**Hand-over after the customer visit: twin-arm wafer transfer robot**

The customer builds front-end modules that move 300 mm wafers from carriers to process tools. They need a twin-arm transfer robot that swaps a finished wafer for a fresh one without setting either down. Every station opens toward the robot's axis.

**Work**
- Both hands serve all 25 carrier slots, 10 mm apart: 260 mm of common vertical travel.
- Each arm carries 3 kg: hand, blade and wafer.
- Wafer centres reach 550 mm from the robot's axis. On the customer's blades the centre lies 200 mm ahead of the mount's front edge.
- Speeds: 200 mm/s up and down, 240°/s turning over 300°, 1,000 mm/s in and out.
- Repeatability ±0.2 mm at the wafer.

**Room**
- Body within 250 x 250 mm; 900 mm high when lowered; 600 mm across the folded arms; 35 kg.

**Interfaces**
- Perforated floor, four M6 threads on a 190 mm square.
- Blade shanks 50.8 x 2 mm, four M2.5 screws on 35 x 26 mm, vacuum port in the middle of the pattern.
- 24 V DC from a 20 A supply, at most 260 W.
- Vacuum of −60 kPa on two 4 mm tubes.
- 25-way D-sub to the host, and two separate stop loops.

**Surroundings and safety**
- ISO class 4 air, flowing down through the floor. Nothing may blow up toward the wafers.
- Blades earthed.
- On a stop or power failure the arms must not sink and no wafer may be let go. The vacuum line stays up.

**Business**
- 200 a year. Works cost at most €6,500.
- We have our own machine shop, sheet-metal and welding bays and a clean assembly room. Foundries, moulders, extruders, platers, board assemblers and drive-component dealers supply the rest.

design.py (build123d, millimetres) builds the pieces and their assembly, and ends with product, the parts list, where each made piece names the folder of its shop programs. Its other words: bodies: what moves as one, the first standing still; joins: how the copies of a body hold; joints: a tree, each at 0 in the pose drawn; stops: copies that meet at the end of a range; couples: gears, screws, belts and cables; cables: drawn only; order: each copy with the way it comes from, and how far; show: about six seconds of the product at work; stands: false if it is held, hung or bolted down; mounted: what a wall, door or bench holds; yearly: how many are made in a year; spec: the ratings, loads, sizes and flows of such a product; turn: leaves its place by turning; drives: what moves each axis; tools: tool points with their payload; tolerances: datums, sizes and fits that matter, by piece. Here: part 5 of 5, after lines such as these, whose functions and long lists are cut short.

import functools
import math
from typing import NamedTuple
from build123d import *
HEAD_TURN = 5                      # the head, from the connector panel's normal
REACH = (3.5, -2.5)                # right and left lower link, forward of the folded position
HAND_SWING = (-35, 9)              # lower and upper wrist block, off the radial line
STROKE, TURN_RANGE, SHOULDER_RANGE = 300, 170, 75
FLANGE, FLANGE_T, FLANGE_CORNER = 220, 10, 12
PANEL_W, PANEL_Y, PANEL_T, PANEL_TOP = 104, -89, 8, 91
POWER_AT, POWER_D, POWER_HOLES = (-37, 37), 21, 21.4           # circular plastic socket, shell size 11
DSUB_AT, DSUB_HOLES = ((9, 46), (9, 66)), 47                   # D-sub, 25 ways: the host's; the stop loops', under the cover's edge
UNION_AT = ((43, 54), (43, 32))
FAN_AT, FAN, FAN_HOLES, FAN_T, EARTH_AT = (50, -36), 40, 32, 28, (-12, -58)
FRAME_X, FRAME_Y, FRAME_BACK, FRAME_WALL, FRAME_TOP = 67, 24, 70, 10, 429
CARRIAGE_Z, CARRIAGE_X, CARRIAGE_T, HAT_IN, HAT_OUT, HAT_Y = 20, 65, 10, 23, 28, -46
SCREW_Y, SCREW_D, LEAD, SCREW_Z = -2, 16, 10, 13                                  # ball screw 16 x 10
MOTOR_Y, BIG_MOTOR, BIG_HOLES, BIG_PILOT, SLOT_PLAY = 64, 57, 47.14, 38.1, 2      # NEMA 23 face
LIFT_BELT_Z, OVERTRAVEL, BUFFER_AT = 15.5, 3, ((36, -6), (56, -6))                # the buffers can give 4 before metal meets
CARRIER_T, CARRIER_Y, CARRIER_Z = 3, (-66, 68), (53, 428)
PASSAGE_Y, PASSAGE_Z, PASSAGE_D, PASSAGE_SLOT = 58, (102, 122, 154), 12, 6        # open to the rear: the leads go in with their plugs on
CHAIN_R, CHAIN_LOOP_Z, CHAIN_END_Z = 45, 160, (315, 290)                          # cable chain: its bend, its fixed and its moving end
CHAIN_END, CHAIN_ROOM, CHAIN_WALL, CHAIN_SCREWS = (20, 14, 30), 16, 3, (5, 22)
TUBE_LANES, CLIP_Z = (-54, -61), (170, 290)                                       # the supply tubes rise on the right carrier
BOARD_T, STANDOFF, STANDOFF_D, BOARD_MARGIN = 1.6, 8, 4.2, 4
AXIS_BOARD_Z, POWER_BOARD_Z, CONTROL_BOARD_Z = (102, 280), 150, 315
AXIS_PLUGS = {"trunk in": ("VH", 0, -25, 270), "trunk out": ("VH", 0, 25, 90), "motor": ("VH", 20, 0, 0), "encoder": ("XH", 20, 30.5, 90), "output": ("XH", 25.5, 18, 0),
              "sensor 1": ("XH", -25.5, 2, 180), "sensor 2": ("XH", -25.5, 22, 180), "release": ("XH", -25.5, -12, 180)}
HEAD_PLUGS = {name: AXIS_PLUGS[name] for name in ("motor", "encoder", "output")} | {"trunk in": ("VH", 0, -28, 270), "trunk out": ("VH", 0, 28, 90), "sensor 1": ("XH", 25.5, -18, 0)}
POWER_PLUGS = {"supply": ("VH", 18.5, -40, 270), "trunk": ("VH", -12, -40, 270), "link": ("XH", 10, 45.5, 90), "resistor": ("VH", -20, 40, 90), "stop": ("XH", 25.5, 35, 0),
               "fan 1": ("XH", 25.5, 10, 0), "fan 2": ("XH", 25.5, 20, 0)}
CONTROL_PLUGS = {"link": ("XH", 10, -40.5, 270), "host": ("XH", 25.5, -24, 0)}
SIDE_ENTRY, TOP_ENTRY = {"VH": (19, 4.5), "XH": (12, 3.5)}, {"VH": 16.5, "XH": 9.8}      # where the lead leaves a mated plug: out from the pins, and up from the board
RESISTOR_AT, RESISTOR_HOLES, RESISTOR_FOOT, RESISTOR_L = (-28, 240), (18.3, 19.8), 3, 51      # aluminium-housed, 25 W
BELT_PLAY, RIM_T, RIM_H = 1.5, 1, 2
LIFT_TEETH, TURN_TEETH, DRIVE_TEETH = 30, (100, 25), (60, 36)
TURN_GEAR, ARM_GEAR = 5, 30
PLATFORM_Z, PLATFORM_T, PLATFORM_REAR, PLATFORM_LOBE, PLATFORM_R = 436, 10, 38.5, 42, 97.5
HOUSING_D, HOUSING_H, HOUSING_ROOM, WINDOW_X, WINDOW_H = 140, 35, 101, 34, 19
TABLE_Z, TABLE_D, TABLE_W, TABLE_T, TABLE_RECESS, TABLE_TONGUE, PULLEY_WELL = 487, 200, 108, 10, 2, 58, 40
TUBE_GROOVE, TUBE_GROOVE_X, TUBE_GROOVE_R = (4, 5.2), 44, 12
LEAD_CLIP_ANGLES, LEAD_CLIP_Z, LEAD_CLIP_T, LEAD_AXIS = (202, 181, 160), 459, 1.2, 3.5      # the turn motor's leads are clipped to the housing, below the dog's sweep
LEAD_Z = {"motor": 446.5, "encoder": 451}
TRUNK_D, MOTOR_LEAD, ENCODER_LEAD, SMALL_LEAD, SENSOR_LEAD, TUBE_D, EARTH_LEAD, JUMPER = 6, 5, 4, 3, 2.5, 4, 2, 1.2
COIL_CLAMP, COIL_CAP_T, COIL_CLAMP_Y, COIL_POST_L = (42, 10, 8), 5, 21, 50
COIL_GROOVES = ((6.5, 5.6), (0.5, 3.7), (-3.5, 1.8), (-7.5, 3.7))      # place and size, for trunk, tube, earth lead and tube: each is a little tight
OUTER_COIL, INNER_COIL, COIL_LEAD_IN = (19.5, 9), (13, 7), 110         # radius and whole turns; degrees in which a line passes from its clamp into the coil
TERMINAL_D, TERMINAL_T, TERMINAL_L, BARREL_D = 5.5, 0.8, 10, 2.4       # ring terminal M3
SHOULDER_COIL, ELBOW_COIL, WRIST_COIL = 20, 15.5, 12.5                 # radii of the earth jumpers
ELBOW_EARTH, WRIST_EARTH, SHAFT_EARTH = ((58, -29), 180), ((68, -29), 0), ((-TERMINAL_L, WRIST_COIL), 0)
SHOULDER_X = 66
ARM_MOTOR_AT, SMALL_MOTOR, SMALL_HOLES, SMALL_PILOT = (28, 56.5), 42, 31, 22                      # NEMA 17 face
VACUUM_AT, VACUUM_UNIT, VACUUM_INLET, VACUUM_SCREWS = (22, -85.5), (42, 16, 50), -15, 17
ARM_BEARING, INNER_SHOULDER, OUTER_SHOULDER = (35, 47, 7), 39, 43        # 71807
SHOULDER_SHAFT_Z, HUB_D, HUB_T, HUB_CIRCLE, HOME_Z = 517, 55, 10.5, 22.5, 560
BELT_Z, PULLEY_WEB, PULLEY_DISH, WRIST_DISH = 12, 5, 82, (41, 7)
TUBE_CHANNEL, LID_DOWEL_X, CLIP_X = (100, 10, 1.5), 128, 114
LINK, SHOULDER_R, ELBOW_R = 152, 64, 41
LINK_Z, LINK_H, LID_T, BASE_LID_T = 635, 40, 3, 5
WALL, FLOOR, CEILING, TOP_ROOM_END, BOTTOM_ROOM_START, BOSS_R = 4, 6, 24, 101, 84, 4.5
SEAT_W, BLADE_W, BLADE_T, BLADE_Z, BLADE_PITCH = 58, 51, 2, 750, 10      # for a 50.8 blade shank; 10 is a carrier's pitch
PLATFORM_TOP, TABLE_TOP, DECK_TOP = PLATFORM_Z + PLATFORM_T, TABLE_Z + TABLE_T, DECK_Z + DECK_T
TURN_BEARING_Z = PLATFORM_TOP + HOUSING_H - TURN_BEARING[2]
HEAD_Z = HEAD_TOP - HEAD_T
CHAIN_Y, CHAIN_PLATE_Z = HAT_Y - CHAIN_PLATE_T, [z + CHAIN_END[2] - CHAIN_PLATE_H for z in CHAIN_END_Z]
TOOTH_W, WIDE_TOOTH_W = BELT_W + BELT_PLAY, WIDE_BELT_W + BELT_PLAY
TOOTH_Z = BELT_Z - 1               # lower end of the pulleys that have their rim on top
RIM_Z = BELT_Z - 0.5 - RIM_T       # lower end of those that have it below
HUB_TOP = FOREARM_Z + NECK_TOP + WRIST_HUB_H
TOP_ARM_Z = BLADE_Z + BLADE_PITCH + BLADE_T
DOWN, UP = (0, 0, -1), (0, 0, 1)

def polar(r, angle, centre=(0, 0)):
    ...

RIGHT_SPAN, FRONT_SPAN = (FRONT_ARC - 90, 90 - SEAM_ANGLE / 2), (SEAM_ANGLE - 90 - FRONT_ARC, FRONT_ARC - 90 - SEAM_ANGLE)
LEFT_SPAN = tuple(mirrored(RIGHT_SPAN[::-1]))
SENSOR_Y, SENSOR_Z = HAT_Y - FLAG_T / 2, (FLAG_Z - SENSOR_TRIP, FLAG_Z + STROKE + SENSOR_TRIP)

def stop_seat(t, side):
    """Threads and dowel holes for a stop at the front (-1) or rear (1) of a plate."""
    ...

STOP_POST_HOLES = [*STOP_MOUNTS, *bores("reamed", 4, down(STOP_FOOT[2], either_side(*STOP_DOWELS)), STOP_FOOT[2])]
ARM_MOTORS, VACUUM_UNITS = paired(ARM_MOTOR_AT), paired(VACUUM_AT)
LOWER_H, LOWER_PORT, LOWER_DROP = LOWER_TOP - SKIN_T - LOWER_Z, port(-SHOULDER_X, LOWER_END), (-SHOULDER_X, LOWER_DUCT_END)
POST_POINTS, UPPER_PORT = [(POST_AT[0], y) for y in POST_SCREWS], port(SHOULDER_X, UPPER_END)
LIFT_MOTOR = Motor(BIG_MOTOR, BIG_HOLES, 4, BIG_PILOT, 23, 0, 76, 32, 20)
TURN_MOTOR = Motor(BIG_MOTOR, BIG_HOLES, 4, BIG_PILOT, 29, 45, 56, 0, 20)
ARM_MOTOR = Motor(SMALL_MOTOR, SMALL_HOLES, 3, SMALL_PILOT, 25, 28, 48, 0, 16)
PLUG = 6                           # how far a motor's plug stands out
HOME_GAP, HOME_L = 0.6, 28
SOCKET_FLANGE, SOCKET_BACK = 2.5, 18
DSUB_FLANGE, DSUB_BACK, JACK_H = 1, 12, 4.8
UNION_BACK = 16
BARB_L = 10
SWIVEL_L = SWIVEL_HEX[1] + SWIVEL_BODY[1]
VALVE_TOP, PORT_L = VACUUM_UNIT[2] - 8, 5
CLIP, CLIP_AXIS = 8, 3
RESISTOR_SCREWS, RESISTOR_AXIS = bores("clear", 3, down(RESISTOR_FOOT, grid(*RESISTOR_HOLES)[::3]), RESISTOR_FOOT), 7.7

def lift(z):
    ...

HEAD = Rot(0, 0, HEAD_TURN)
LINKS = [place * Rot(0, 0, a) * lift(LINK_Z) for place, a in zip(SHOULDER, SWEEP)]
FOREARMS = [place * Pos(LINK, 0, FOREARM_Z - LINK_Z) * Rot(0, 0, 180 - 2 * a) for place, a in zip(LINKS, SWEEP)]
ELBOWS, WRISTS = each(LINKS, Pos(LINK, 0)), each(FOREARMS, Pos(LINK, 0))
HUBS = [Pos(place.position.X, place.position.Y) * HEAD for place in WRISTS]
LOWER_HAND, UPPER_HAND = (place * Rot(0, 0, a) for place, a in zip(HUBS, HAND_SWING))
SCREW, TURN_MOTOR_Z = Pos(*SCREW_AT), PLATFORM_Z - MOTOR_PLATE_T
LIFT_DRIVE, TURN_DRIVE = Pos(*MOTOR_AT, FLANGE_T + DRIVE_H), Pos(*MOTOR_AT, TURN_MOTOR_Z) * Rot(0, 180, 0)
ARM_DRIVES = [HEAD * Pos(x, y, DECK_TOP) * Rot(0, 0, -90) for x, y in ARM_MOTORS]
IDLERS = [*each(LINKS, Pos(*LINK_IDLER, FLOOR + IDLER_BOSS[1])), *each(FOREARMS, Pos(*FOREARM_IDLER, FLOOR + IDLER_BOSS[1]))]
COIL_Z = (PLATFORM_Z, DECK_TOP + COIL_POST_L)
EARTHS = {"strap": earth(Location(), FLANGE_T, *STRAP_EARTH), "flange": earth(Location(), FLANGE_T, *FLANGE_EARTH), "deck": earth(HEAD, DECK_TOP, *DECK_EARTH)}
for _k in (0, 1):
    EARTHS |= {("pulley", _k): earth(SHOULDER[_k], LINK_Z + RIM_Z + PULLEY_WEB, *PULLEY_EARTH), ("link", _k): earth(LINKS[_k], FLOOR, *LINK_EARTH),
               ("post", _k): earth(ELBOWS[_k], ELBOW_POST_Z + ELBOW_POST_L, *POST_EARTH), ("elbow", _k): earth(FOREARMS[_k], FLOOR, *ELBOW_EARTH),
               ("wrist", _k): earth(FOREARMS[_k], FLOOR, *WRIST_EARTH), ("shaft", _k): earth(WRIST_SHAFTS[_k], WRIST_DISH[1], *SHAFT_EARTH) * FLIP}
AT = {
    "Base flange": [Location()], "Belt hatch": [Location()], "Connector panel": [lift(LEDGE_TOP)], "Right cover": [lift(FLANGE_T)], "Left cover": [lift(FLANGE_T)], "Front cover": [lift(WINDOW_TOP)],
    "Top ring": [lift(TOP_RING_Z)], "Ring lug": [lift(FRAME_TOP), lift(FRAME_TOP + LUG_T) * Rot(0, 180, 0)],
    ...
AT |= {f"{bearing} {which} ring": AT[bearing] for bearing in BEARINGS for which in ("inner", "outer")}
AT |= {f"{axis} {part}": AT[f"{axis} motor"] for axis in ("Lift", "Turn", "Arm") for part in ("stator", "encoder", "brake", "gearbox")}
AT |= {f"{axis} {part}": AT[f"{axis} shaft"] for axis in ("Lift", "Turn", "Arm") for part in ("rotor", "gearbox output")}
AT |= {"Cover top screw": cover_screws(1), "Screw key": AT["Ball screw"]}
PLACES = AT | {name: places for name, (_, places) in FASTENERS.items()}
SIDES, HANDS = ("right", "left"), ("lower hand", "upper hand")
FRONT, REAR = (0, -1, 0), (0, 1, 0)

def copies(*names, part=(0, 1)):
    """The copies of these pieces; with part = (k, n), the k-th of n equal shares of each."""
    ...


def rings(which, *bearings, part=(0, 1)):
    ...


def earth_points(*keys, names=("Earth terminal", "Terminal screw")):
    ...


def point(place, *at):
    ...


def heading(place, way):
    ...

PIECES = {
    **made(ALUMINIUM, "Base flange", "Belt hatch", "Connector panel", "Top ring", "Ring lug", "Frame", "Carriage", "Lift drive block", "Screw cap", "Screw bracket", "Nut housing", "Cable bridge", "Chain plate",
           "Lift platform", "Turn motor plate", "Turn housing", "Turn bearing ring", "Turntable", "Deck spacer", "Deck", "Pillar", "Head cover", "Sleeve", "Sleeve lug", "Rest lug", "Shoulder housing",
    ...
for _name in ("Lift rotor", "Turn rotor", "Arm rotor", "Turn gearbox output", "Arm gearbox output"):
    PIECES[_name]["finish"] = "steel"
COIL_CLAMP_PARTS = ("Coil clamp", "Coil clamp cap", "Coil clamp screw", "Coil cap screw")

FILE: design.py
BODIES = {
    "base": [],
    "lift screw": [*copies("Ball screw", "Lock nut", "Screw key"), *rings("inner", "Foot", "Top"), "Lift pulley-1", "Pulley set screw-1"],
    "lift rotor": ["Lift rotor-1", "Lift pulley-2", "Pulley set screw-2"],
    "carriage": [*copies("Carriage", "Guide block", "Guide block screw", "Ball nut", "Nut housing", "Nut shim", "Nut screw", "Nut housing screw", "Lift flag", "Flag screw", "Lift platform", "Platform screw", "Platform dowel",
                         "Turn gearbox", "Turn stator", "Turn encoder", "Turn motor screw", "Turn motor plate", "Motor plate washer", "Motor plate screw",
                         "Housing dowel", "Turn housing", "Turn housing screw", "Turn bearing outer ring", "Turn bearing ring",
                         "Turn ring screw", "Turn belt", "Turn buffer", "Turn sensor", "Turn sensor screw", "Stop post", "Chain plate", "Chain plate screw", "Lead clip", "Lead clip screw"),
                 *copies("Chain end", "Chain end screw", part=(1, 2)), *copies("Stop post screw", "Stop dowel", *COIL_CLAMP_PARTS, part=(0, 2)), *copies("Diamond pin", part=(1, 2))],
    "turn gear": ["Turn gearbox output-1", "Turn motor pulley-1", "Pulley set screw-3"],
    "turn rotor": ["Turn rotor-1"],
    "head": [*copies("Turn spindle", "Turn bearing inner ring", "Turn pulley", "Turn pulley screw", "Turntable", "Turntable screw", "Deck spacer", "Deck", "Deck washer", "Deck screw", "Pillar",
                     "Pillar screw", "Head cover", "Head screw", "Sleeve", "Sleeve lug", "Rest lug", "Sleeve screw", "Service cap", "Service cap screw", "Head carrier", "Vacuum unit", "Vacuum unit screw", "Arm gearbox", "Arm stator",
                     "Arm encoder", "Arm motor screw", "Drive belt", "Shoulder housing", "Shoulder housing screw", "Home sensor", "Shoulder post", "Post clamp", "Post clamp screw", "Shoulder pulley",
                     "Shoulder pulley washer", "Shoulder pulley screw", "Post bush", "Shoulder bearing outer ring", "Post bearing inner ring", "Stop dog", "Turn flag", "Head board", "Head carrier screw", "Coil post"),
             *copies("Stop post screw", "Stop dowel", *COIL_CLAMP_PARTS, part=(1, 2)), *copies("Standoff", "Board screw", part=(1, 3)), *earth_points("deck", ("pulley", 0), ("pulley", 1))],
    "lower hand": [*copies("Lower wrist block", "Lower wrist skin", "Skin screw", "Lower blade clamp", "Lower clamp screw", "Duct plug"), *copies("Blade seal", "Wrist set screw", part=(0, 2))],
    "upper hand": [*copies("Bracket foot", "Foot duct cover", "Bracket post", "Post seal", "Bracket arm", "Arm duct cover", "Upper blade clamp", "Upper clamp screw", "Bracket washer", "Spring washer",
                           "Bracket screw"), *copies("Blade seal", "Wrist set screw", part=(1, 2))],
}
IDLER_PARTS = ("Seat shim", "Bearing cap", "Bearing cap screw", "Idler eccentric", "Idler washer", "Idler screw", "Idler bearing inner ring")
for _k, _side in enumerate(SIDES):
    BODIES |= {
        f"{_side} gear": [*copies("Arm gearbox output", "Arm motor pulley", part=(_k, 2)), f"Pulley set screw-{4 + _k}"],
        f"{_side} rotor": copies("Arm rotor", part=(_k, 2)),
        f"{_side} link": [*copies("Shoulder shaft", "Shoulder bearing inner ring", "Post bearing outer ring", "Preload shim", "Drive pulley", "Drive pulley screw", "Lower link", "Link screw", "Link stop pin", "Link top lid",
                                  "Link top lid screw", "Link bottom lid", "Link bottom lid screw", "Lid dowel", "Lid diamond pin", "Elbow post", "Elbow post screw", "Elbow bearing outer ring", "Link belt", part=(_k, 2)),
                          *copies(*IDLER_PARTS, part=(_k, 4)), f"Tube clip-{5 + _k}", *earth_points(("link", _k), ("post", _k))],
        f"{_side} forearm": [*copies("Elbow shaft", "Elbow bearing inner ring", "Elbow collar", "Forearm", "Forearm screw", "Forearm lid", "Forearm lid screw", "Forearm bottom lid", "Forearm bottom lid screw",
                                     "Wrist bearing outer ring", "Forearm belt", "Swivel holder", "Holder screw", "Elbow swivel", "Tube barb", part=(_k, 2)),
                             *copies(*IDLER_PARTS, part=(2 + _k, 4)), f"Tube clip-{7 + _k}", *earth_points(("elbow", _k), ("wrist", _k))],
        f"{_side} wrist": [*copies("Wrist shaft", "Wrist bearing inner ring", "Wrist hub", "Hub screw", "Hub seal", "Heading pin", "Wrist swivel", part=(_k, 2)), *earth_points(("shaft", _k))],
        f"{_side} link idler": rings("outer", "Idler", part=(_k, 4)),
        f"{_side} forearm idler": rings("outer", "Idler", part=(2 + _k, 4)),
    }


def hinge(name, on, moves, place, axis=UP, **words):
    return {"name": name, "type": "hinge", "on": on, "moves": moves, "at": point(place), "axis": list(axis), **words}


def belted(follows, drive, wheel, driver, belt, **words):
    return {"follows": follows, "drive": drive, "between": [wheel, driver], "belt": belt, **words}


def geared(follows, drive, ratio, part, other):
    return {"follows": follows, "drive": drive, "ratio": ratio, "between": [part, other], "unit": True}


WORKING = {hand: -swing for hand, swing in zip(HANDS, HAND_SWING)}      # both hands on the radial line
JOINTS = [
    {"name": "lift", "type": "slide", "on": "base", "moves": "carriage", "at": [0, 0, PLATFORM_Z], "axis": list(UP), "range": [-OVERTRAVEL, STROKE + OVERTRAVEL]},
    hinge("lift screw", "base", "lift screw", AT["Ball screw"][0]), hinge("lift rotor", "base", "lift rotor", LIFT_DRIVE),
    hinge("turn", "carriage", "head", lift(TURN_BEARING_Z), range=[-TURN_RANGE - HEAD_TURN, TURN_RANGE - HEAD_TURN]),
    hinge("turn gear", "carriage", "turn gear", TURN_DRIVE), hinge("turn rotor", "carriage", "turn rotor", TURN_DRIVE),
]
COUPLES = [
    geared("lift screw", "lift", -360 / LEAD, "Ball screw-1", "Ball nut-1"), belted("lift rotor", "lift screw", "Lift pulley-2", "Lift pulley-1", "Lift belt-1"),
    belted("turn gear", "turn", "Turn motor pulley-1", "Turn pulley-1", "Turn belt-1", ratio=TURN_TEETH[0] / TURN_TEETH[1]),
    geared("turn rotor", "turn gear", TURN_GEAR, "Turn rotor-1", "Turn gearbox output-1"),
]
# At full speed and with both payloads the lift asks 0.5 N m of its motor, which gives 0.7; the turn asks 5 N m and a shoulder 4 N m to reach speed in a third of a second.
DRIVES = [{"joint": "lift", "by": ["Lift stator-1", "Lift rotor-1"], "rated": 380, "peak": 680, "speed": 250, "brake": True},
          {"joint": "turn", "by": ["Turn stator-1", "Turn rotor-1"], "rated": 9, "peak": 14, "speed": 270}]      # the controller caps the turn's peak, for its belt
for _k, (_side, _hand) in enumerate(zip(SIDES, HANDS)):
    _n, _axis, _back, _travel = _k + 1, (DOWN, UP)[_k], (UP, DOWN)[_k], [-SHOULDER_RANGE - REACH[_k], SHOULDER_RANGE - REACH[_k]]
    JOINTS += [
        hinge(f"{_side} shoulder", "head", f"{_side} link", LINKS[_k], _axis, range=_travel, after=WORKING),
        hinge(f"{_side} elbow", f"{_side} link", f"{_side} forearm", FOREARMS[_k], _back, range=[2 * a for a in _travel]),
        hinge(f"{_side} wrist", f"{_side} forearm", f"{_side} wrist", AT["Wrist hub"][_k], _axis, range=_travel),
        hinge(_hand, f"{_side} wrist", _hand, HUBS[_k] * lift(HUB_TOP), range=sorted((0, WORKING[_hand])), holds_by=[f"Wrist set screw-{3 * _k + 1}", f"Wrist hub-{_n}"]),
        hinge(f"{_side} gear", "head", f"{_side} gear", ARM_DRIVES[_k], _axis), hinge(f"{_side} rotor", "head", f"{_side} rotor", ARM_DRIVES[_k], _axis),
        hinge(f"{_side} link idler", f"{_side} link", f"{_side} link idler", IDLERS[_k]), hinge(f"{_side} forearm idler", f"{_side} forearm", f"{_side} forearm idler", IDLERS[2 + _k]),
    ]
    COUPLES += [
        belted(f"{_side} gear", f"{_side} shoulder", f"Arm motor pulley-{_n}", f"Drive pulley-{_n}", f"Drive belt-{_n}", ratio=DRIVE_TEETH[0] / DRIVE_TEETH[1]),
        geared(f"{_side} rotor", f"{_side} gear", -ARM_GEAR, f"Arm rotor-{_n}", f"Arm gearbox output-{_n}"),
        # the driving pulley stands still and the link carries the belt round it, so each joint turns against the one before
        belted(f"{_side} elbow", f"{_side} shoulder", f"Elbow shaft-{_n}", f"Shoulder pulley-{_n}", f"Link belt-{_n}", ratio=2),
        belted(f"{_side} wrist", f"{_side} elbow", f"Wrist shaft-{_n}", f"Elbow post-{_n}", f"Forearm belt-{_n}", ratio=0.5),
        # no belt is crossed: the idlers run on the belts' backs and so turn the other way
        belted(f"{_side} link idler", f"{_side} elbow", f"Idler bearing outer ring-{_n}", f"Elbow shaft-{_n}", f"Link belt-{_n}", crossed=True),
        belted(f"{_side} forearm idler", f"{_side} wrist", f"Idler bearing outer ring-{2 + _n}", f"Wrist shaft-{_n}", f"Forearm belt-{_n}", crossed=True),
    ]
    DRIVES += [{"joint": f"{_side} shoulder", "by": [f"Arm stator-{_n}", f"Arm rotor-{_n}"], "rated": 3.5, "peak": 7, "speed": 215}]

STOPS = [{"joint": "lift", "at": -OVERTRAVEL, "between": ["Carriage-1", "Lift buffer-1"]}, {"joint": "lift", "at": STROKE + OVERTRAVEL, "between": ["Ball nut-1", "Top buffer-1"]},
         *({"joint": hand, "at": end, "between": [block, pin]} for hand, block, pin in zip(HANDS, ("Lower wrist block-1", "Bracket foot-1"), copies("Heading pin")) for end in (0, WORKING[hand]))]


def joined(kind, pieces, hosts):
    """Each copy to its host; several may share one."""
    return [[copy, hosts[k * len(hosts) // len(pieces)], kind] for k, copy in enumerate(pieces)]


# Screws and set screws on all moving bodies are set with thread locker, and the duct plug with sealant; neither is listed
JOINS = [
    *joined("weld", copies("Sleeve lug", "Rest lug"), ["Sleeve-1"]),      # TIG, in a jig, before the sleeve's end is machined and it is brushed and anodised
    ["Lower wrist skin-1", "Lower wrist block-1", "glue"], ["Foot duct cover-1", "Bracket foot-1", "glue"], ["Arm duct cover-1", "Bracket arm-1", "glue"],
    ["Top buffer-1", "Screw bracket-1", "glue"], *joined("glue", copies("Turn buffer"), ["Stop post-1"]),
    *joined("glue", copies("Tube clip", part=(0, 2)), ["Right carrier-1"]), *joined("glue", copies("Tube clip", part=(1, 2)), copies("Link bottom lid", "Forearm bottom lid")),
    *joined("press", copies("Grommet"), ["Right carrier-1"]), *joined("press", copies("Post bush"), copies("Shoulder post")),
    *joined("press", copies("Blade seal"), ["Lower wrist block-1", "Arm duct cover-1"]),
    *joined("press", copies("Frame dowel", "Drive block dowel"), ["Base flange-1"]), *joined("press", copies("Housing dowel"), ["Lift platform-1"]),
    *joined("press", copies("Platform dowel"), ["Carriage-1"]), ["Screw bracket dowel-1", "Screw bracket-1", "press"], *joined("press", copies("Lid dowel"), copies("Lower link")),
    *joined("press", copies("Diamond pin"), ["Base flange-1", "Base flange-1", "Carriage-1", "Lift platform-1"]), *joined("press", copies("Lid diamond pin"), copies("Lower link")),
    *joined("press", copies("Stop dowel"), ["Lift platform-1", "Turntable-1"]), ["Turn flag-1", "Stop dog-1", "press"],
    *joined("press", copies("Link stop pin"), copies("Lower link")), *joined("press", copies("Heading pin"), copies("Wrist hub")),
    *joined("press", copies("Standoff"), copies("Right carrier", "Head carrier", "Left carrier")),      # self-clinching
    ["Top bearing outer ring-1", "Screw bracket-1", "press"],      # the screw's end floats in the inner ring
    *joined("press", rings("inner", "Post"), copies("Shoulder post")),      # on the bench, by that ring; the outer one floats in the shaft
    *joined("press", rings("outer", "Shoulder", "Elbow", "Wrist"), copies("Shoulder housing", "Lower link", "Forearm")), *joined("press", rings("inner", "Shoulder")[1::2], copies("Shoulder shaft")),
]


# ---------------------------------------------------------------- order of assembly
def put(names, way=UP, travel=150):
    return {"put": names, "from": list(way), "travel": travel}


def start(name, number=1):
    return {"put": [f"{name}-{number}"]}


def wound(belt):
    # an endless belt is laid round its slack pulleys as they go in, then tensioned
    return {"put": [belt], "in_place": "wound"}


def fasten(name, part=(0, 1), travel=150, way=UP):
    """The steps that bring these fasteners in, each along its own axis."""
    ways = {}
    for copy in copies(name, part=part):
        ways.setdefault(tuple(heading(PLACES[name][int(copy.split("-")[-1]) - 1], way)), []).append(copy)
    return [put(names, axis, travel) for axis, names in ways.items()]


def seat(bearing, number, way=UP, travel=60):
    return put([f"{bearing} bearing {which} ring-{number}" for which in ("inner", "outer")], way, travel)


def aside(name, steps, way=UP, travel=150):
    """Built on the bench, then brought in as one."""
    return [{"group": name, "steps": steps}, put([f"@{name}"], way, travel)]


def carrier(name, share, boards, *first):
    out = heading(AT[name][0], UP)
    return [start(name), *fasten("Standoff", (share, 3), 30, DOWN), *first, put(boards, out, 30), *fasten("Board screw", (share, 3), 30)]


def chain_end(n):
    return [put([f"Chain end-{n}"], FRONT), *fasten("Chain end screw", (n - 1, 2))]


def earthed(*keys, way=UP):
    return [put(earth_points(*keys, names=[name]), way, 60) for name in ("Earth terminal", "Terminal screw")]


def coil_clamp(n, way):
    """The coiled lines are laid in its grooves before the cap goes on."""
    return [put([f"Coil clamp-{n}"], way, 100), *fasten("Coil clamp screw", (n - 1, 2), 100), put([f"Coil clamp cap-{n}"], way, 100), *fasten("Coil cap screw", (n - 1, 2), 20)]


def idler(n):
    return [*aside(f"idler {n}", [start("Idler eccentric", n), seat("Idler", n)], travel=60), put([f"Idler washer-{n}"], travel=60), *fasten("Idler screw", (n - 1, 4), 60)]


def joint_bearings(joint, n, cap):
    return [put([f"Seat shim-{cap}"]), seat(joint, 2 * n - 1), seat(joint, 2 * n), put([f"Bearing cap-{cap}"]), *fasten("Bearing cap screw", (cap - 1, 4)), put([f"{joint} shaft-{n}"], DOWN)]


def shoulder_unit(k):
    n = k + 1
    return aside(f"{SIDES[k]} shoulder", [start("Shoulder housing", n), seat("Shoulder", 2 * n - 1, DOWN), seat("Shoulder", 2 * n), put([f"Shoulder shaft-{n}"]), *fasten("Home sensor", (k, 2), 60)])


def shoulder_post(n):
    return aside(f"post {n}", [start("Shoulder post", n), seat("Post", n, DOWN, 200), put([f"Post bush-{n}"])], travel=200)


def arm(k):
    n, half = k + 1, (k, 2)
    link = [start("Lower link", n), put(copies("Link stop pin", "Lid dowel", "Lid diamond pin", part=half), DOWN), *joint_bearings("Elbow", n, n), put([f"Elbow collar-{n}"]), *idler(n)]
    hub = [start("Wrist hub", n), put([f"Wrist swivel-{n}"], DOWN), put([f"Heading pin-{n}", f"Hub seal-{n}"])]
    forearm = [start("Forearm", n), *joint_bearings("Wrist", n, 2 + n), *aside(f"{SIDES[k]} hub", hub), *fasten("Hub screw", half), *idler(2 + n),
               wound(f"Forearm belt-{n}"),      # before the jumpers, which cross it; its slack end is slipped over the elbow post once that is in
               *earthed(("shaft", k), way=DOWN), *earthed(("wrist", k)),      # the forearm's tube is pushed into the wrist's swivel here
               *aside(f"{SIDES[k]} wrist lid", [start("Forearm bottom lid", n), put([f"Tube clip-{6 + n}"])], DOWN), *fasten("Forearm bottom lid screw", half)]
    holder = [start("Swivel holder", n), put([f"Elbow swivel-{n}"], DOWN), *fasten("Tube barb", half, 30, DOWN)]
    return [*aside(f"{SIDES[k]} link", link), *fasten("Link screw", half), put([f"Shoulder pulley-{n}"]), put(copies("Shoulder pulley washer", part=half)),
            *fasten("Shoulder pulley screw", half), wound(f"Link belt-{n}"), *earthed(("pulley", k), ("link", k)),
            put([f"Link top lid-{n}"]), *fasten("Link top lid screw", half), *aside(f"{SIDES[k]} forearm", forearm), *fasten("Forearm screw", half), put([f"Elbow post-{n}"]),
            *earthed(("post", k), ("elbow", k)), *aside(f"{SIDES[k]} holder", holder), *fasten("Holder screw", half),      # the link's tube is pushed up the post into the swivel here
            *aside(f"{SIDES[k]} elbow lid", [start("Link bottom lid", n), put([f"Tube clip-{4 + n}"])], DOWN, 100), *fasten("Link bottom lid screw", half, 60), *fasten("Elbow post screw", half, 60),
            put([f"Forearm lid-{n}"]), *fasten("Forearm lid screw", half)]


ARM_MOTOR_PARTS = ("Arm gearbox", "Arm gearbox output", "Arm stator", "Arm rotor", "Arm encoder")
TALL = 700
ORDER = [
    start("Base flange"), *fasten("Levelling screw"), put([*copies("Lift buffer", "Frame dowel", "Drive block dowel", "Earth washer"), *copies("Diamond pin", part=(0, 2))]), *fasten("Earth screw"), *earthed("strap", "flange"),
    *aside("lift drive", [
        start("Lift drive block"), seat("Foot", 1), seat("Foot", 2), put(["Screw cap-1"]), *fasten("Screw cap screw"),
        *aside("ball screw", [{"put": copies("Ball screw", "Ball nut")}, put(["Nut housing-1"], travel=400), *fasten("Nut screw")]),
        put(["Lock nut-1"], DOWN), {"put": ["Screw key-1"], "path": [[0, -4, 0], [0, 0, -60]]}, put(["Lift pulley-1"], DOWN), *fasten("Pulley set screw", (0, 5)),
        put(copies("Lift stator", "Lift rotor", "Lift brake", "Lift encoder"), travel=450), *fasten("Lift motor screw"), put(["Lift pulley-2"], DOWN), *fasten("Pulley set screw", (1, 5)), wound("Lift belt-1")]),
    *fasten("Drive block screw"), put(["Belt hatch-1"], DOWN), *fasten("Hatch screw"),
    *aside("frame", [start("Frame"), put(copies("Rail"), FRONT), *fasten("Rail screw"), put(["Guide block-1", "Guide block-3"], travel=450), put(["Guide block-2", "Guide block-4"], travel=450)], travel=450),
    *fasten("Frame screw"),
    *aside("screw bracket", [start("Screw bracket"), seat("Top", 1, DOWN), put(["Top buffer-1"], DOWN)]), *fasten("Screw bracket dowel"), *fasten("Screw bracket screw"),
    put(["Nut shim-1"], FRONT), put(["Carriage-1"], travel=450), *fasten("Guide block screw"), *fasten("Nut housing screw"), put(copies("Lift flag", "Chain plate"), FRONT), *fasten("Flag screw"),
    *fasten("Chain plate screw"), put(["Platform dowel-1", "Diamond pin-3"]), {"put": copies("Fan"), "path": [[0, 0, 60], [0, -150, 0]]}, *fasten("Fan screw", travel=60),
    *aside("panel", [start("Connector panel"), put(copies("Power socket", "Signal socket", "Tube union"), FRONT, 60), *fasten("Socket screw"), put(copies("Jack screw"), FRONT, 60)], travel=450), *fasten("Panel screw"), *chain_end(2),
    *aside("right carrier", [*carrier("Right carrier", 0, copies("Axis board")), put([*copies("Grommet"), *copies("Tube clip", part=(0, 2))], (1, 0, 0), 30),
                             put(copies("Lift sensor", "Cable bridge"), (-1, 0, 0), 30), *fasten("Lift sensor screw"), *fasten("Bridge screw"), *chain_end(1)], (1, 0, 0)),
    *fasten("Carrier screw", (0, 2)),
    *aside("left carrier", carrier("Left carrier", 2, copies("Power board", "Control board"), put(["Braking resistor-1"], (-1, 0, 0), 30), *fasten("Resistor screw")), (-1, 0, 0)), *fasten("Carrier screw", (1, 2)),
    put(copies("Ring lug")), *fasten("Ring lug screw"), put(["Top ring-1"]), *fasten("Top ring screw"),
    *aside("platform", [start("Lift platform"), *coil_clamp(1, DOWN),
                        *aside("turn drive", [{"put": copies("Turn gearbox", "Turn gearbox output", "Turn stator", "Turn rotor", "Turn encoder")}, put(["Turn motor plate-1"]), *fasten("Turn motor screw"),
                                              put(["Turn motor pulley-1"]), *fasten("Pulley set screw", (2, 5))], DOWN),
                        put(copies("Motor plate washer"), DOWN), *fasten("Motor plate screw"), put([*copies("Housing dowel", "Turn sensor"), "Diamond pin-4", *copies("Stop dowel", part=(0, 2))]), *fasten("Turn sensor screw"),
                        put(["Stop post-1"]), *fasten("Stop post screw", (0, 2)), put(copies("Turn buffer"))]),
    *fasten("Platform screw"),
    *aside("turn unit", [start("Turn housing"), seat("Turn", 1), put(["Turn bearing ring-1"]), *fasten("Turn ring screw"), put(["Turn spindle-1"]), put(["Turn pulley-1"], DOWN), *fasten("Turn pulley screw")]),
    wound("Turn belt-1"), *fasten("Turn housing screw"), *fasten("Lead clip", travel=20), *fasten("Lead clip screw", travel=20),
    *aside("turntable", [start("Turntable"), put(copies("Stop dowel", part=(1, 2)), DOWN), put(["Stop dog-1"], DOWN), *fasten("Stop post screw", (1, 2)), put(["Turn flag-1"], DOWN)]), *fasten("Turntable screw"), put(copies("Deck spacer")),
    *aside("deck", [
        start("Deck"), *shoulder_unit(0), *shoulder_unit(1), *fasten("Shoulder housing screw"), put(copies("Preload shim"), DOWN), put(copies("Drive pulley"), DOWN), *fasten("Drive pulley screw"),
        put(copies(*ARM_MOTOR_PARTS, part=(0, 2))), put(copies(*ARM_MOTOR_PARTS, part=(1, 2))), *fasten("Arm motor screw"),
        put(copies("Arm motor pulley"), DOWN), *fasten("Pulley set screw", (3, 5)), *fasten("Pulley set screw", (4, 5)), wound("Drive belt-1"), wound("Drive belt-2"),
        *shoulder_post(1), *shoulder_post(2),      # each arm's tube is threaded through its post here, on the bench
        put(copies("Pillar", "Vacuum unit", "Coil post")), *fasten("Pillar screw"), *fasten("Vacuum unit screw"), *earthed("deck")]),
    put(copies("Deck washer")), *fasten("Deck screw"), *fasten("Post clamp"), *fasten("Post clamp screw"), *coil_clamp(2, UP),
    *aside("head boards", carrier("Head carrier", 1, copies("Head board"))), *fasten("Head carrier screw"),
    *aside("right cover", [start("Right cover"), *fasten("Bonding screw"), *fasten("Cover terminal", travel=30), *fasten("Bonding nut", travel=30)], (*polar(1, sum(RIGHT_SPAN) / 2), 0)),
    put(["Left cover-1"], (*polar(1, sum(LEFT_SPAN) / 2), 0)), put(["Front cover-1"], FRONT), *fasten("Cover screw"), *fasten("Cover top screw"),
    *aside("can", [start("Sleeve"), put(copies("Rest lug")), put(copies("Sleeve lug")), put(["Head cover-1"]), *fasten("Sleeve screw")], travel=TALL), *fasten("Head screw"), put(["Service cap-1"]), *fasten("Service cap screw"),
    *arm(0), *arm(1),
    *aside("lower hand", [start("Lower wrist block"), put(["Lower wrist skin-1"]), *fasten("Skin screw"), *fasten("Duct plug"), put(["Blade seal-1"]), put(["Lower blade clamp-1"]), *fasten("Lower clamp screw")]), *fasten("Wrist set screw", (0, 2), 60),
    *aside("upper hand", [start("Bracket foot"), put(["Foot duct cover-1"]), put(["Post seal-1"]), put(["Bracket post-1"]), put(["Post seal-2"]),
                          *aside("top arm", [start("Bracket arm"), put(["Arm duct cover-1"], DOWN), put(["Blade seal-2"], DOWN), put(["Upper blade clamp-1"], DOWN), *fasten("Upper clamp screw")]),
                          put(copies("Bracket washer")), put(copies("Spring washer")), *fasten("Bracket screw")]),
    *fasten("Wrist set screw", (1, 2), 60),
]

# ---------------------------------------------------------------- cables and tubes
def run(body, place, *corners, radius=None):
    return [(body, (place * Pos(*corner)).position, radius) for corner in corners]


def coil(bodies, place, curve, angles):
    """Points of a coil at these angles, each with its direction; curve(angle) gives the point. Each half goes with one of the two bodies."""
    at = lambda angle: (place * Pos(*curve(min(max(angle, angles[0]), angles[-1])))).position
    return [(bodies[2 * k >= len(angles)], at(angle), (at(angle + 1e-4) - at(angle - 1e-4)).normalized()) for k, angle in enumerate(angles)]


def eighths(start, end):
    count = math.ceil((end - start) / 45)
    return [start + (end - start) * k / count for k in range(count + 1)]


def cable(d, finish, *runs):
    """Straight from corner to corner; a corner without a radius or direction of its own is rounded to a little over three diameters."""
    corners = [corner for part in runs for corner in part]
    ways = [(b[1] - a[1]).normalized() for a, b in zip(corners, corners[1:])]
    points = [(*corners[0][:2], ways[0])]
    for (body, at, radius), before, after in zip(corners[1:], ways, ways[1:]):
        if isinstance(radius, Vector):
            points.append((body, at, radius))
            continue
        reach = (radius or BEND * d) * math.tan(math.radians(before.get_angle(after)) / 2)
        points += [(body, at - before * reach, before), (body, at + after * reach, after)] if reach > 1 else [(body, at, (before + after).normalized())]
    end = (*corners[-1][:2], ways[-1])
    points = [points[0], *(p for p, following in zip(points[1:], [*points[2:], end]) if min((p[1] - q[1]).length for q in (points[0], following)) > 2), end]
    return {"d": d, "finish": finish, "through": [[body, [round(v, 2) for v in at], [round(v, 3) for v in way]] for body, at, way in points]}


def fixed(*corners, radius=None):
    return run("base", Location(), *corners, radius=radius)


def carried(*corners):
    return run("carriage", Location(), *corners)


def turning(*corners):
    return run("head", HEAD, *corners)


def side_plug(board, plug, straight=None, offset=0):
    """The back of a plug at a board's edge, and the corner this far straight out of it."""
    family, u, v, way = plug
    (out, height), pin = SIDE_ENTRY[family], polar(offset, way + 90, (u, v))
    return run("base", board, *((*polar(out + length, way, pin), BOARD_T + height) for length in (0, straight) if length is not None))


def head_plug(k, name, straight):
    family, u, v, _ = HEAD_PLUGS[name]
    return run("head", AT["Head board"][k], *((u, v, BOARD_T + TOP_ENTRY[family] + length) for length in (0, straight)))


def motor_plug(body, place, motor, k, y=0):
    return run(body, place, (motor.face / 2 + PLUG, y, motor.sockets[k]))


def chain_loop(r, y):
    return fixed((r, y, CHAIN_END_Z[0])) + fixed((r, y, CHAIN_LOOP_Z - r), (-r, y, CHAIN_LOOP_Z - r), radius=r) + carried((-r, y, CHAIN_END_Z[1]))


def through_chain(name):
    """Down into the chain's fixed end and up out of its moving end, each line in its own place."""
    outward, rearward, z_in, z_out = IN_CHAIN[name]
    r, y = CHAIN_R + outward, CHAIN_MIDDLE + rearward
    return fixed((r, y, z_in)) + chain_loop(r, y) + carried((-r, y, z_out))


def round_housing(name, start, end):
    """Up beside the platform, and round the housing through the clips."""
    r, z = HOUSING_D / 2 + LEAD_AXIS, LEAD_Z[name]
    rise = polar(r + 3, start)
    return carried((*rise, z - 24), (*rise, z)) + coil(("carriage", "carriage"), lift(z), lambda angle: polar(r, -angle), eighths(16 - start, 360 - end))


def twist_coil(lower, upper, size, rises, drawn_in=1):
    """A line's preformed coil in the spindle, from a groove of the lower clamp to one of the upper. Its lead-ins rise so far more than its pitch,
    and reach its radius in this share of their length."""
    (r, turns), ends = size, [(COIL_GROOVES[lower][0], -COIL_CLAMP_Y), (COIL_GROOVES[upper][0], COIL_CLAMP_Y)]
    first, last = (math.degrees(math.atan2(y, x)) for x, y in ends)
    sweep = (first - last - HEAD_TURN) % 360 + 360 * turns
    climb = (COIL_Z[1] - COIL_Z[0] - sum(rises)) / sweep

    def curve(angle):
        u, v = (min(1, math.sqrt(max(a, 0) / COIL_LEAD_IN)) for a in (angle, sweep - angle))
        proud = sum((math.hypot(*end) - r) * math.cos(min(1, w / drawn_in) * math.pi / 2) ** 2 for end, w in zip(ends, (u, v)))
        return *polar(r + proud, first - angle), COIL_Z[0] + climb * angle + rises[0] * u * (2 - u) + rises[1] * (1 - v) ** 2

    lead_in = [COIL_LEAD_IN * (k / 6) ** 2 for k in range(6)]
    return coil(("carriage", "head"), Location(), curve, [*lead_in, *eighths(COIL_LEAD_IN, sweep - COIL_LEAD_IN), *(sweep - a for a in lead_in[::-1])])


def through_spindle(lower, upper, z, *coil_sizes):
    """In at the carriage's notch at this height, through both clamps and the coil between them, and up to the head cover."""
    x0, x1 = (COIL_GROOVES[k][0] for k in (lower, upper))
    return (carried((x0, HAT_Y - 6, z), (x0, -COIL_CLAMP_Y, z + 22)) + twist_coil(lower, upper, *coil_sizes) + turning((x1, COIL_CLAMP_Y, OVERHEAD_Z)))

def lift_lead(d, name, k, straight):
    corners = fixed((HARNESS_X, PASSAGE_Y, PASSAGE_Z[k])) * (name == "encoder") + fixed((FRAME_X - FRAME_WALL - 5, PASSAGE_Y, PASSAGE_Z[k] + 1)) * (name == "output")
    return cable(d, BLACK, axis_plug(0, name, straight), corners, motor_plug("base", LIFT_DRIVE, LIFT_MOTOR, k, PASSAGE_Y - MOTOR_Y + 2))


def supply_tube(k, grooves, rises, *way):
    (ux, uz), inlet = UNION_AT[k], (VACUUM_UNITS[k][0] + VACUUM_INLET, VACUUM_AT[1])
    name, lane = f"tube {k + 1}", (FRAME_X + CARRIER_T + CLIP_AXIS, TUBE_LANES[k])
    return cable(TUBE_D, BLUE, fixed((ux, PANEL_Y + UNION_BACK, uz), (ux, max(lane[1], -60.5), uz), (*lane, uz), (*lane, IN_CHAIN[name][2])), through_chain(name),
                 carried((-48, HAT_Y - 8, IN_CHAIN[name][3] + 22)), through_spindle(*grooves, 388 + 9 * k, INNER_COIL, rises),
                 turning(*((x, y, OVERHEAD_Z) for x, y in (*way, inlet)), (*inlet, DECK_TOP + VALVE_TOP + PORT_L)))


def arm_tubes(k):
    """One from the vacuum unit through the shoulder to the elbow's swivel, and one from its holder to the wrist's swivel: neither joint twists them."""
    side, low, clipped = (1, -1)[k], TABLE_TOP - TUBE_GROOVE[1] + TUBE_D / 2, BASE_LID_T - TUBE_CHANNEL[2] + CLIP_AXIS
    groove, link, forearm = side * TUBE_GROOVE_X, f"{SIDES[k]} link", f"{SIDES[k]} forearm"
    return [cable(TUBE_D, BLUE, turning((*VACUUM_UNITS[k], DECK_TOP - PORT_L), (*VACUUM_UNITS[k], low), (groove, -62, low), (groove, 0, low), (side * (SHOULDER_X + 2.2), 0, low), (side * SHOULDER_X, 0, HOME_Z)),
                  run(link, LINKS[k], (0, 0, 29), (62, 0, 29), (TUBE_CHANNEL[0], 0, clipped), (LINK + 0.5, 0, clipped)), run(link, AT["Elbow swivel"][k], (0, 0, -SWIVEL_L))),
            cable(TUBE_D, BLUE, run(forearm, AT["Tube barb"][k], (0, 0, -BARB_L), (0, 0, -BARB_L - 8)),
                  run(forearm, FOREARMS[k], (BOTTOM_ROOM_START, -11, BELT_Z), (102, 0, LID_T + CLIP_AXIS), (LINK, 0, LID_T + CLIP_AXIS)), run(forearm, AT["Wrist swivel"][k], (0, 0, -SWIVEL_L)))]


def barrel(body, place, *straight):
    """Where a lead leaves its ring terminal, and the corner this far straight out of it."""
    return run(body, place, *((TERMINAL_L + length, 0, BARREL_D / 2) for length in (0, *straight)))


def jumper_coil(bodies, place, r, start, end, z0, z1):
    return coil(bodies, place, lambda angle: (*polar(r, angle), z0 + (z1 - z0) * (angle - start) / (end - start)), eighths(start, end))


def earth_jumpers(k):
    """Three turns of stranded wire round each joint's axis take its whole range."""
    link, forearm, wrist = (f"{SIDES[k]} {body}" for body in ("link", "forearm", "wrist"))
    dish, over, ceiling = RIM_Z + PULLEY_WEB + BARREL_D / 2, RIM_Z + RIM_T + TOOTH_W + 2.5, TOOTH_Z + WRIST_DISH[1] - BARREL_D / 2
    shoulder = [barrel("head", EARTHS["pulley", k]), jumper_coil(("head", link), LINKS[k], SHOULDER_COIL, -60, 990, dish + 0.2, over),
                run(link, LINKS[k], (53, -SHOULDER_COIL, over)), barrel(link, EARTHS["link", k], 7)[::-1]]
    elbow = [barrel(link, EARTHS["post", k]), jumper_coil((link, forearm), FOREARMS[k], ELBOW_COIL, -170, 980, over - 0.7, over + 4.2),
             run(forearm, FOREARMS[k], (39, ELBOW_EARTH[0][1], over + 2)), barrel(forearm, EARTHS["elbow", k], 6)[::-1]]
    hand = [barrel(forearm, EARTHS["wrist", k], 10), jumper_coil((forearm, wrist), WRISTS[k], WRIST_COIL, -80, 1130, TOOTH_Z - 3, ceiling - 0.2), barrel(wrist, EARTHS["shaft", k])]
    return [cable(JUMPER, GREEN, *runs) for runs in (shoulder, elbow, hand)]


BEND, HARNESS_X, FLOOR_Z, OVERHEAD_Z = 3.1, FRAME_X + STANDOFF + BOARD_T + 4, FLANGE_T + 3.2, HEAD_Z - 8
BLACK, GREY, BLUE, RED, GREEN = "black rubber", "grey plastic", "blue plastic", "red plastic", "green plastic"
CHAIN_MIDDLE = CHAIN_Y - CHAIN_WALL - CHAIN_ROOM / 2
# each line's place in the chain, outward and rearward of its middle, and the heights at which it turns in and out
IN_CHAIN = {"tube 1": (5.5, 0, 366, 356), "tube 2": (5.5, -5.5, 366, 363), "trunk": (0, 4.5, 388, 340), "sensor 1": (0, -5.5, 374, 400), "sensor 2": (0, -1.5, 379, 410),
            "encoder": (-5.5, -5.5, 396, 408), "motor": (-5.5, -0.5, 403, 400), "earth": (5.5, 5.5, 358, 350)}
resistor_end = lambda side: run("base", AT["Braking resistor"][0], (side * (RESISTOR_L / 2 + 2), -9, RESISTOR_AXIS), (side * (RESISTOR_L / 2 - 1), -1, RESISTOR_AXIS))
axis_plug = lambda k, name, straight=None: side_plug(AT["Axis board"][k], AXIS_PLUGS[name], straight)
power_plug = lambda name, straight=None, offset=0: side_plug(AT["Power board"][0], POWER_PLUGS[name], straight, offset)
control_plug = lambda name, straight=None: side_plug(AT["Control board"][0], CONTROL_PLUGS[name], straight)
socket_back = lambda k, x, straight: fixed(*((DSUB_AT[k][0] + x, PANEL_Y + DSUB_BACK + length, DSUB_AT[k][1]) for length in (0, straight)))
to_chain = lambda name, y, front: fixed((HARNESS_X, y, IN_CHAIN[name][2]), (HARNESS_X, front, IN_CHAIN[name][2])) + through_chain(name)
vacuum_lead = lambda k, z: turning(*((VACUUM_UNITS[k][0] + VACUUM_UNIT[0] / 4, VACUUM_AT[1], height) for height in (z, DECK_TOP + VACUUM_UNIT[2])))
home_tail = SHOULDER_X - ARM_BEARING[0] / 2 - HOME_GAP - HOME_L

# Rails
#   24 V 20 A from the host's supply, of which the three rails take 10.6 A at most: power socket (13 A), supply cable, power board J1 (two 10 A contacts a pole).
#   24 V motor rail, 9 A peak (lift 5, turn 2.2, each arm 0.9): from J1 through the blade fuse F1 (10 A, which 20 A open within seconds) and its surge diode, the relays K1 and K2
#   in series and the soft start Q2 (5 A for 6 ms) to trunk pin 1. It feeds only the bridges. Each drive board passes it on through its fuse F2 (5 A); 4 A go beyond the lift's.
#   Above 26.5 V the control board switches the braking resistor onto it (power board J5, 1.8 A), which takes what the sinking lift gives back.
#   24 V run rail, 0.3 A: from J1 through F3 (1 A) and a contact of its own in K1 and in K2 to trunk pin 6. No motor can feed it.
#   It releases the brake and works the valves, each behind a 0.5 A resettable fuse, and it enables the bridges.
#   24 V logic rail, 1.3 A: from J1 through F2 (2 A) and its surge diode to trunk pin 2, the control board and the fans. It also feeds encoders and sensors; each board makes its own 3.3 V, 0.5 A.
# Stop circuit
#   The host's stop and door loops, two channels on the upper D-sub and power board J6, switch the plus of K1's coil and the minus of K2's.
#   Both relays are force-guided. Their break contacts in series tell the host and the control board that neither has stuck.
#   When either loop opens, the run rail dies: the brake falls in at once, and the valves, open at rest, keep the wafers gripped.
#   The bridges brake turn and arms with the motors' own energy; 0.4 s later a timer on each board, without the processor, turns them off.
#   A fault of a bridge or a reset of its processor drops the brake too. 24 V on two pins of the upper D-sub releases the brake of a dead robot, whose head is then lifted by hand.
# Loads, each on the board of its joint (two DRV8245 bridges of 40 milliohm, 1.9 W each at 5.6 A; RS-485 on the trunk)
#   lift, axis board 1: motor 5.6 A on J3, encoder on J4, brake 0.2 A on J5, lower and upper slot sensor on J6 and J7, brake release on J9.
#   turn, axis board 2: motor 2.8 A on J3, encoder on J4, the two slot sensors on J6 and J7, all through the cable chain.
#   right and left reach, head boards 1 and 2: motor 1.7 A on J3, encoder on J4, valve 0.04 A and vacuum switch on J5, home sensor on J6.
# Earth
#   The socket's earth pin goes to the screw in the flange. From the flange a strap leads to the right cover, and a bonding lead through chain and coil to the deck.
#   A coiled jumper bridges each shoulder, elbow and wrist, from where screws in bare threads and the hubs' set screws carry it on to both blade seats.
#   Earth points, threads, seats and the blades' slots are masked for anodising.
# Twist coil
#   Trunk, supply tubes and bonding lead cross the turn as preformed coils, clamped on the platform and over the deck: 170 degrees go into 1.2 m of trunk,
#   as bending of under 1 percent. The coils swell and shrink by 1 mm in radius, and keep 1.5 from the bore.
CABLES = [
    cable(TRUNK_D, BLACK, fixed((POWER_AT[0], PANEL_Y + SOCKET_BACK, POWER_AT[1] + 4), (POWER_AT[0] - 2, -52, POWER_AT[1] + 7)), power_plug("supply", 24)[::-1]),
    cable(EARTH_LEAD, GREEN, fixed((POWER_AT[0] + 5, PANEL_Y + SOCKET_BACK, POWER_AT[1] - 5), (POWER_AT[0] + 5, -62, POWER_AT[1] - 5), (EARTH_AT[0] - 14, -61, FLANGE_T + 2), (EARTH_AT[0] - 3.5, EARTH_AT[1], FLANGE_T + 2))),
    *(cable(1.5, finish, fixed((FAN_AT[0] - 14 + k, FAN_AT[1] - FAN / 2, 19 + k), (FAN_AT[0] - 14 + k, -66.5, 19 + k), (-62, -66.5, 19 + k), (-HARNESS_X, -50 - k, 30)), power_plug("fan 2", 12.5 + k, k)[::-1])
      for finish, k in ((RED, 1), (BLACK, -1))),
    *(cable(1.5, finish, fixed((-FAN_AT[0] - FAN / 2, -44 - k, 30), (-HARNESS_X, -44 - k, 30)), power_plug("fan 1", 6.5 + k, k)[::-1]) for finish, k in ((RED, 1), (BLACK, -1))),
    cable(MOTOR_LEAD, GREY, socket_back(0, 0, 16), fixed((-25, -62, 58), (-69, -65, 68), (-69, -65, 215)), control_plug("host", 17)[::-1]),
    cable(ENCODER_LEAD, GREY, socket_back(1, -8, 14), fixed((-50, -58, 82), (-78, -56, 88)), power_plug("stop", 18)[::-1]),
    cable(SMALL_LEAD, GREY, socket_back(1, 10, 10), fixed((68, -72, 70), (80, -60, 82)), axis_plug(0, "release", 10)[::-1]),
    cable(ENCODER_LEAD, GREY, power_plug("link"), control_plug("link")),
    *(cable(2, finish, power_plug("resistor", 5, -2 * side), resistor_end(side)) for finish, side in ((RED, 1), (BLACK, -1))),
    cable(CHAIN_END[0], "black plastic", chain_loop(CHAIN_R, CHAIN_MIDDLE)),
    # the trunk, from board to board
    cable(TRUNK_D, BLACK, power_plug("trunk", POWER_BOARD_Z - 59 - FLOOR_Z), fixed((-HARNESS_X, -48, FLOOR_Z), (-61, -72, FLOOR_Z), (61, -72, FLOOR_Z), (HARNESS_X, -48, FLOOR_Z), (HARNESS_X, 0, FLOOR_Z)), axis_plug(0, "trunk in")),
    cable(TRUNK_D, BLACK, axis_plug(0, "trunk out"), axis_plug(1, "trunk in")),
    cable(TRUNK_D, BLACK, axis_plug(1, "trunk out"), to_chain("trunk", 0, -53), through_spindle(0, 0, 380, OUTER_COIL, (36, 36), 0.5), turning((5, -73.7, OVERHEAD_Z)), head_plug(0, "trunk in", 18.6)[::-1]),
    cable(TRUNK_D, BLACK, head_plug(0, "trunk out", 18.6), head_plug(1, "trunk in", 18.6)[::-1]),
    # lift
    lift_lead(MOTOR_LEAD, "motor", 0, 19), lift_lead(SMALL_LEAD, "output", 1, 20.5), lift_lead(ENCODER_LEAD, "encoder", 2, 14),
    cable(SENSOR_LEAD, GREY, axis_plug(0, "sensor 1", 9), fixed((FRAME_X, SENSOR_Y, SENSOR_Z[0]))),
    cable(SENSOR_LEAD, GREY, axis_plug(0, "sensor 2", 8.5), fixed((80, -46, 140), (73, -43, 165), (73, -44, 414), (FRAME_X, SENSOR_Y, SENSOR_Z[1]))),
    # turn
    cable(MOTOR_LEAD, BLACK, axis_plug(1, "motor", 16), to_chain("motor", 55, -55), round_housing("motor", -136, 146),
          carried((-47, 58, LEAD_Z["motor"]), (-50.3, 58, TURN_MOTOR_Z - TURN_MOTOR.sockets[0])), motor_plug("carriage", TURN_DRIVE, TURN_MOTOR, 0, -3)),
    cable(ENCODER_LEAD, BLACK, axis_plug(1, "encoder"), to_chain("encoder", 20, -56), round_housing("encoder", -130, 142),
          carried((-45.5, 66, LEAD_Z["encoder"]), (-50, 70, TURN_MOTOR_Z - TURN_MOTOR.sockets[2])), motor_plug("carriage", TURN_DRIVE, TURN_MOTOR, 2, 3)),
    cable(SENSOR_LEAD, GREY, axis_plug(1, "sensor 1", 12.5), fixed((HARNESS_X, -50, IN_CHAIN["sensor 1"][2])), through_chain("sensor 1"),
          carried((-34, -80, 418), (47, -72, 424), (47, -72, PLATFORM_TOP + 3)), run("carriage", AT["Turn sensor"][1], (-5.5, 3.5, 3))),
    cable(SENSOR_LEAD, GREY, axis_plug(1, "sensor 2", 8), fixed((HARNESS_X, -45.5, IN_CHAIN["sensor 2"][2])), through_chain("sensor 2"),
          carried((-47, -73, 430), (-47, -73, PLATFORM_TOP + 3)), run("carriage", AT["Turn sensor"][0], (-5.5, -3.5, 3))),
    # head: the leads turn in front of their boards and pass through the carrier's notch
    *(cable(MOTOR_LEAD, BLACK, head_plug(k, "motor", 15.5), turning((-6 * side, -70.6, 579 - 7 * side), (-6 * side, -24, 579 - 7 * side), (side * ARM_MOTOR_AT[0], 6, 592)), motor_plug("head", ARM_DRIVES[k], ARM_MOTOR, 0))
      for k, side in enumerate((1, -1))),
    cable(ENCODER_LEAD, BLACK, head_plug(0, "encoder", 12.4), turning((1, -60.8, 550), (1, -22, 550), (30, -12, 575), (33, 10, 611)), motor_plug("head", ARM_DRIVES[0], ARM_MOTOR, 2)),
    cable(ENCODER_LEAD, BLACK, head_plug(1, "encoder", 12.4), turning((-2, -60.8, 604), (-4, -20, 604), (-ARM_MOTOR_AT[0], 10, 611)), motor_plug("head", ARM_DRIVES[1], ARM_MOTOR, 2)),
    cable(SENSOR_LEAD, GREY, turning((home_tail, 0, HOME_Z), (11, 0, HOME_Z), (9, -8, 597), (4.5, -24, 597), (4.5, -56.2, 597)), head_plug(0, "sensor 1", 7.8)[::-1]),
    cable(SENSOR_LEAD, GREY, turning((-home_tail, 0, HOME_Z), (-10, 0, HOME_Z), (-4.5, -24, 561), (-4.5, -56.2, 561)), head_plug(1, "sensor 1", 7.8)[::-1]),
    cable(SMALL_LEAD, GREY, head_plug(0, "output", 10), turning((37, -63, 565), (37, -64, 591)), vacuum_lead(0, 591)),
    cable(SMALL_LEAD, GREY, head_plug(1, "output", 10), vacuum_lead(1, 597)),
    # vacuum: from the panel to each unit, and on through shoulder, elbow and wrist
    supply_tube(0, (3, 1), (23, 29), (-0.5, -56)), supply_tube(1, (1, 3), (29, 23), (-6.5, -56)), *arm_tubes(0), *arm_tubes(1),
    # earth: from the flange to the right cover, through chain and coil to the deck, and across each joint of the arms
    cable(EARTH_LEAD, GREEN, barrel("base", EARTHS["strap"], 16), fixed((84, 40, 52), (90, 18, 52), (90, 18, 28.5)), barrel("base", AT["Cover terminal"][0], 8.5)[::-1]),
    cable(EARTH_LEAD, GREEN, barrel("base", EARTHS["flange"], 10), fixed(*((x, y, IN_CHAIN["earth"][2]) for x, y in ((72, 44), (77, -46)))), through_chain("earth"),
          carried((-44, HAT_Y - 3, 362)), through_spindle(2, 2, 382, INNER_COIL, (26, 26)), turning((0, 56, OVERHEAD_Z)), barrel("head", EARTHS["deck"], 12)[::-1]),
    *earth_jumpers(0), *earth_jumpers(1),
]

# Both dowels of a stop take its blow, so both are round, and their holes are reamed in one set-up to a close position.
STOP_DOWEL_POSITION = 0.015
STOP_DOWEL_HOLES = {"Lift platform": stop_seat(PLATFORM_T, -1), "Turntable": stop_seat(TABLE_T, 1), "Stop post": STOP_POST_HOLES, "Stop dog": STOP_POST_HOLES}
TOLERANCES = {name: {"features": [{"at": list(Vector(h.at) + Vector(h.way) * h.depth / 2), "position": STOP_DOWEL_POSITION} for h in holes if h.kind == "reamed"]} for name, holes in STOP_DOWEL_HOLES.items()}

OUT = [SHOULDER_RANGE - a - 5 for a in REACH]
product = {
    "name": "Twin-arm wafer transfer robot",
    "yearly": 200,
    "pieces": PIECES, "bodies": BODIES, "joins": JOINS, "joints": JOINTS, "stops": STOPS, "couples": COUPLES, "drives": DRIVES, "cables": CABLES, "order": ORDER, "tolerances": TOLERANCES,
    "tools": [{"on": "Lower wrist block-1", "at": point(LOWER_HAND, *LOWER_PORT, BLADE_Z), "payload_kg": 3},
              {"on": "Bracket arm-1", "at": point(UPPER_HAND, *UPPER_PORT, TOP_ARM_Z), "payload_kg": 3}],
    "show": [{"move": {**WORKING, "lift": 220, "turn": -40}, "seconds": 1.2}, {"move": {"right shoulder": OUT[0]}, "seconds": 0.7}, {"move": {"lift": 232}, "seconds": 0.3},
             {"move": {"right shoulder": 0}, "seconds": 0.7}, {"move": {"lift": 80, "turn": 135}, "seconds": 1.2}, {"move": {"left shoulder": OUT[1]}, "seconds": 0.7},
             {"move": {"lift": 68}, "seconds": 0.3}, {"move": {"left shoulder": 0}, "seconds": 0.7}, {"move": {"lift": 0, "turn": 0}, "seconds": 0.9}],
    "stands": False, "mounted": ["Base flange-1"],
    "spec": {"grams": 30000, "volts": 24, "watts": 260,
             # the air is drawn in: the ducts are 0.6 bar below the room
             "flows": [{"of": "air", "bar": 0.6, "in": point(LOWER_HAND, *LOWER_PORT, BLADE_Z - 1), "out": point(AT["Wrist swivel"][0], 0, 0, 1 - SWIVEL_L), "bore": 1.5},
                       {"of": "air", "bar": 0.6, "in": point(UPPER_HAND, *UPPER_PORT, TOP_ARM_Z + 0.3), "out": point(AT["Wrist swivel"][1], 0, 0, 1 - SWIVEL_L), "bore": 1.5}]},
}
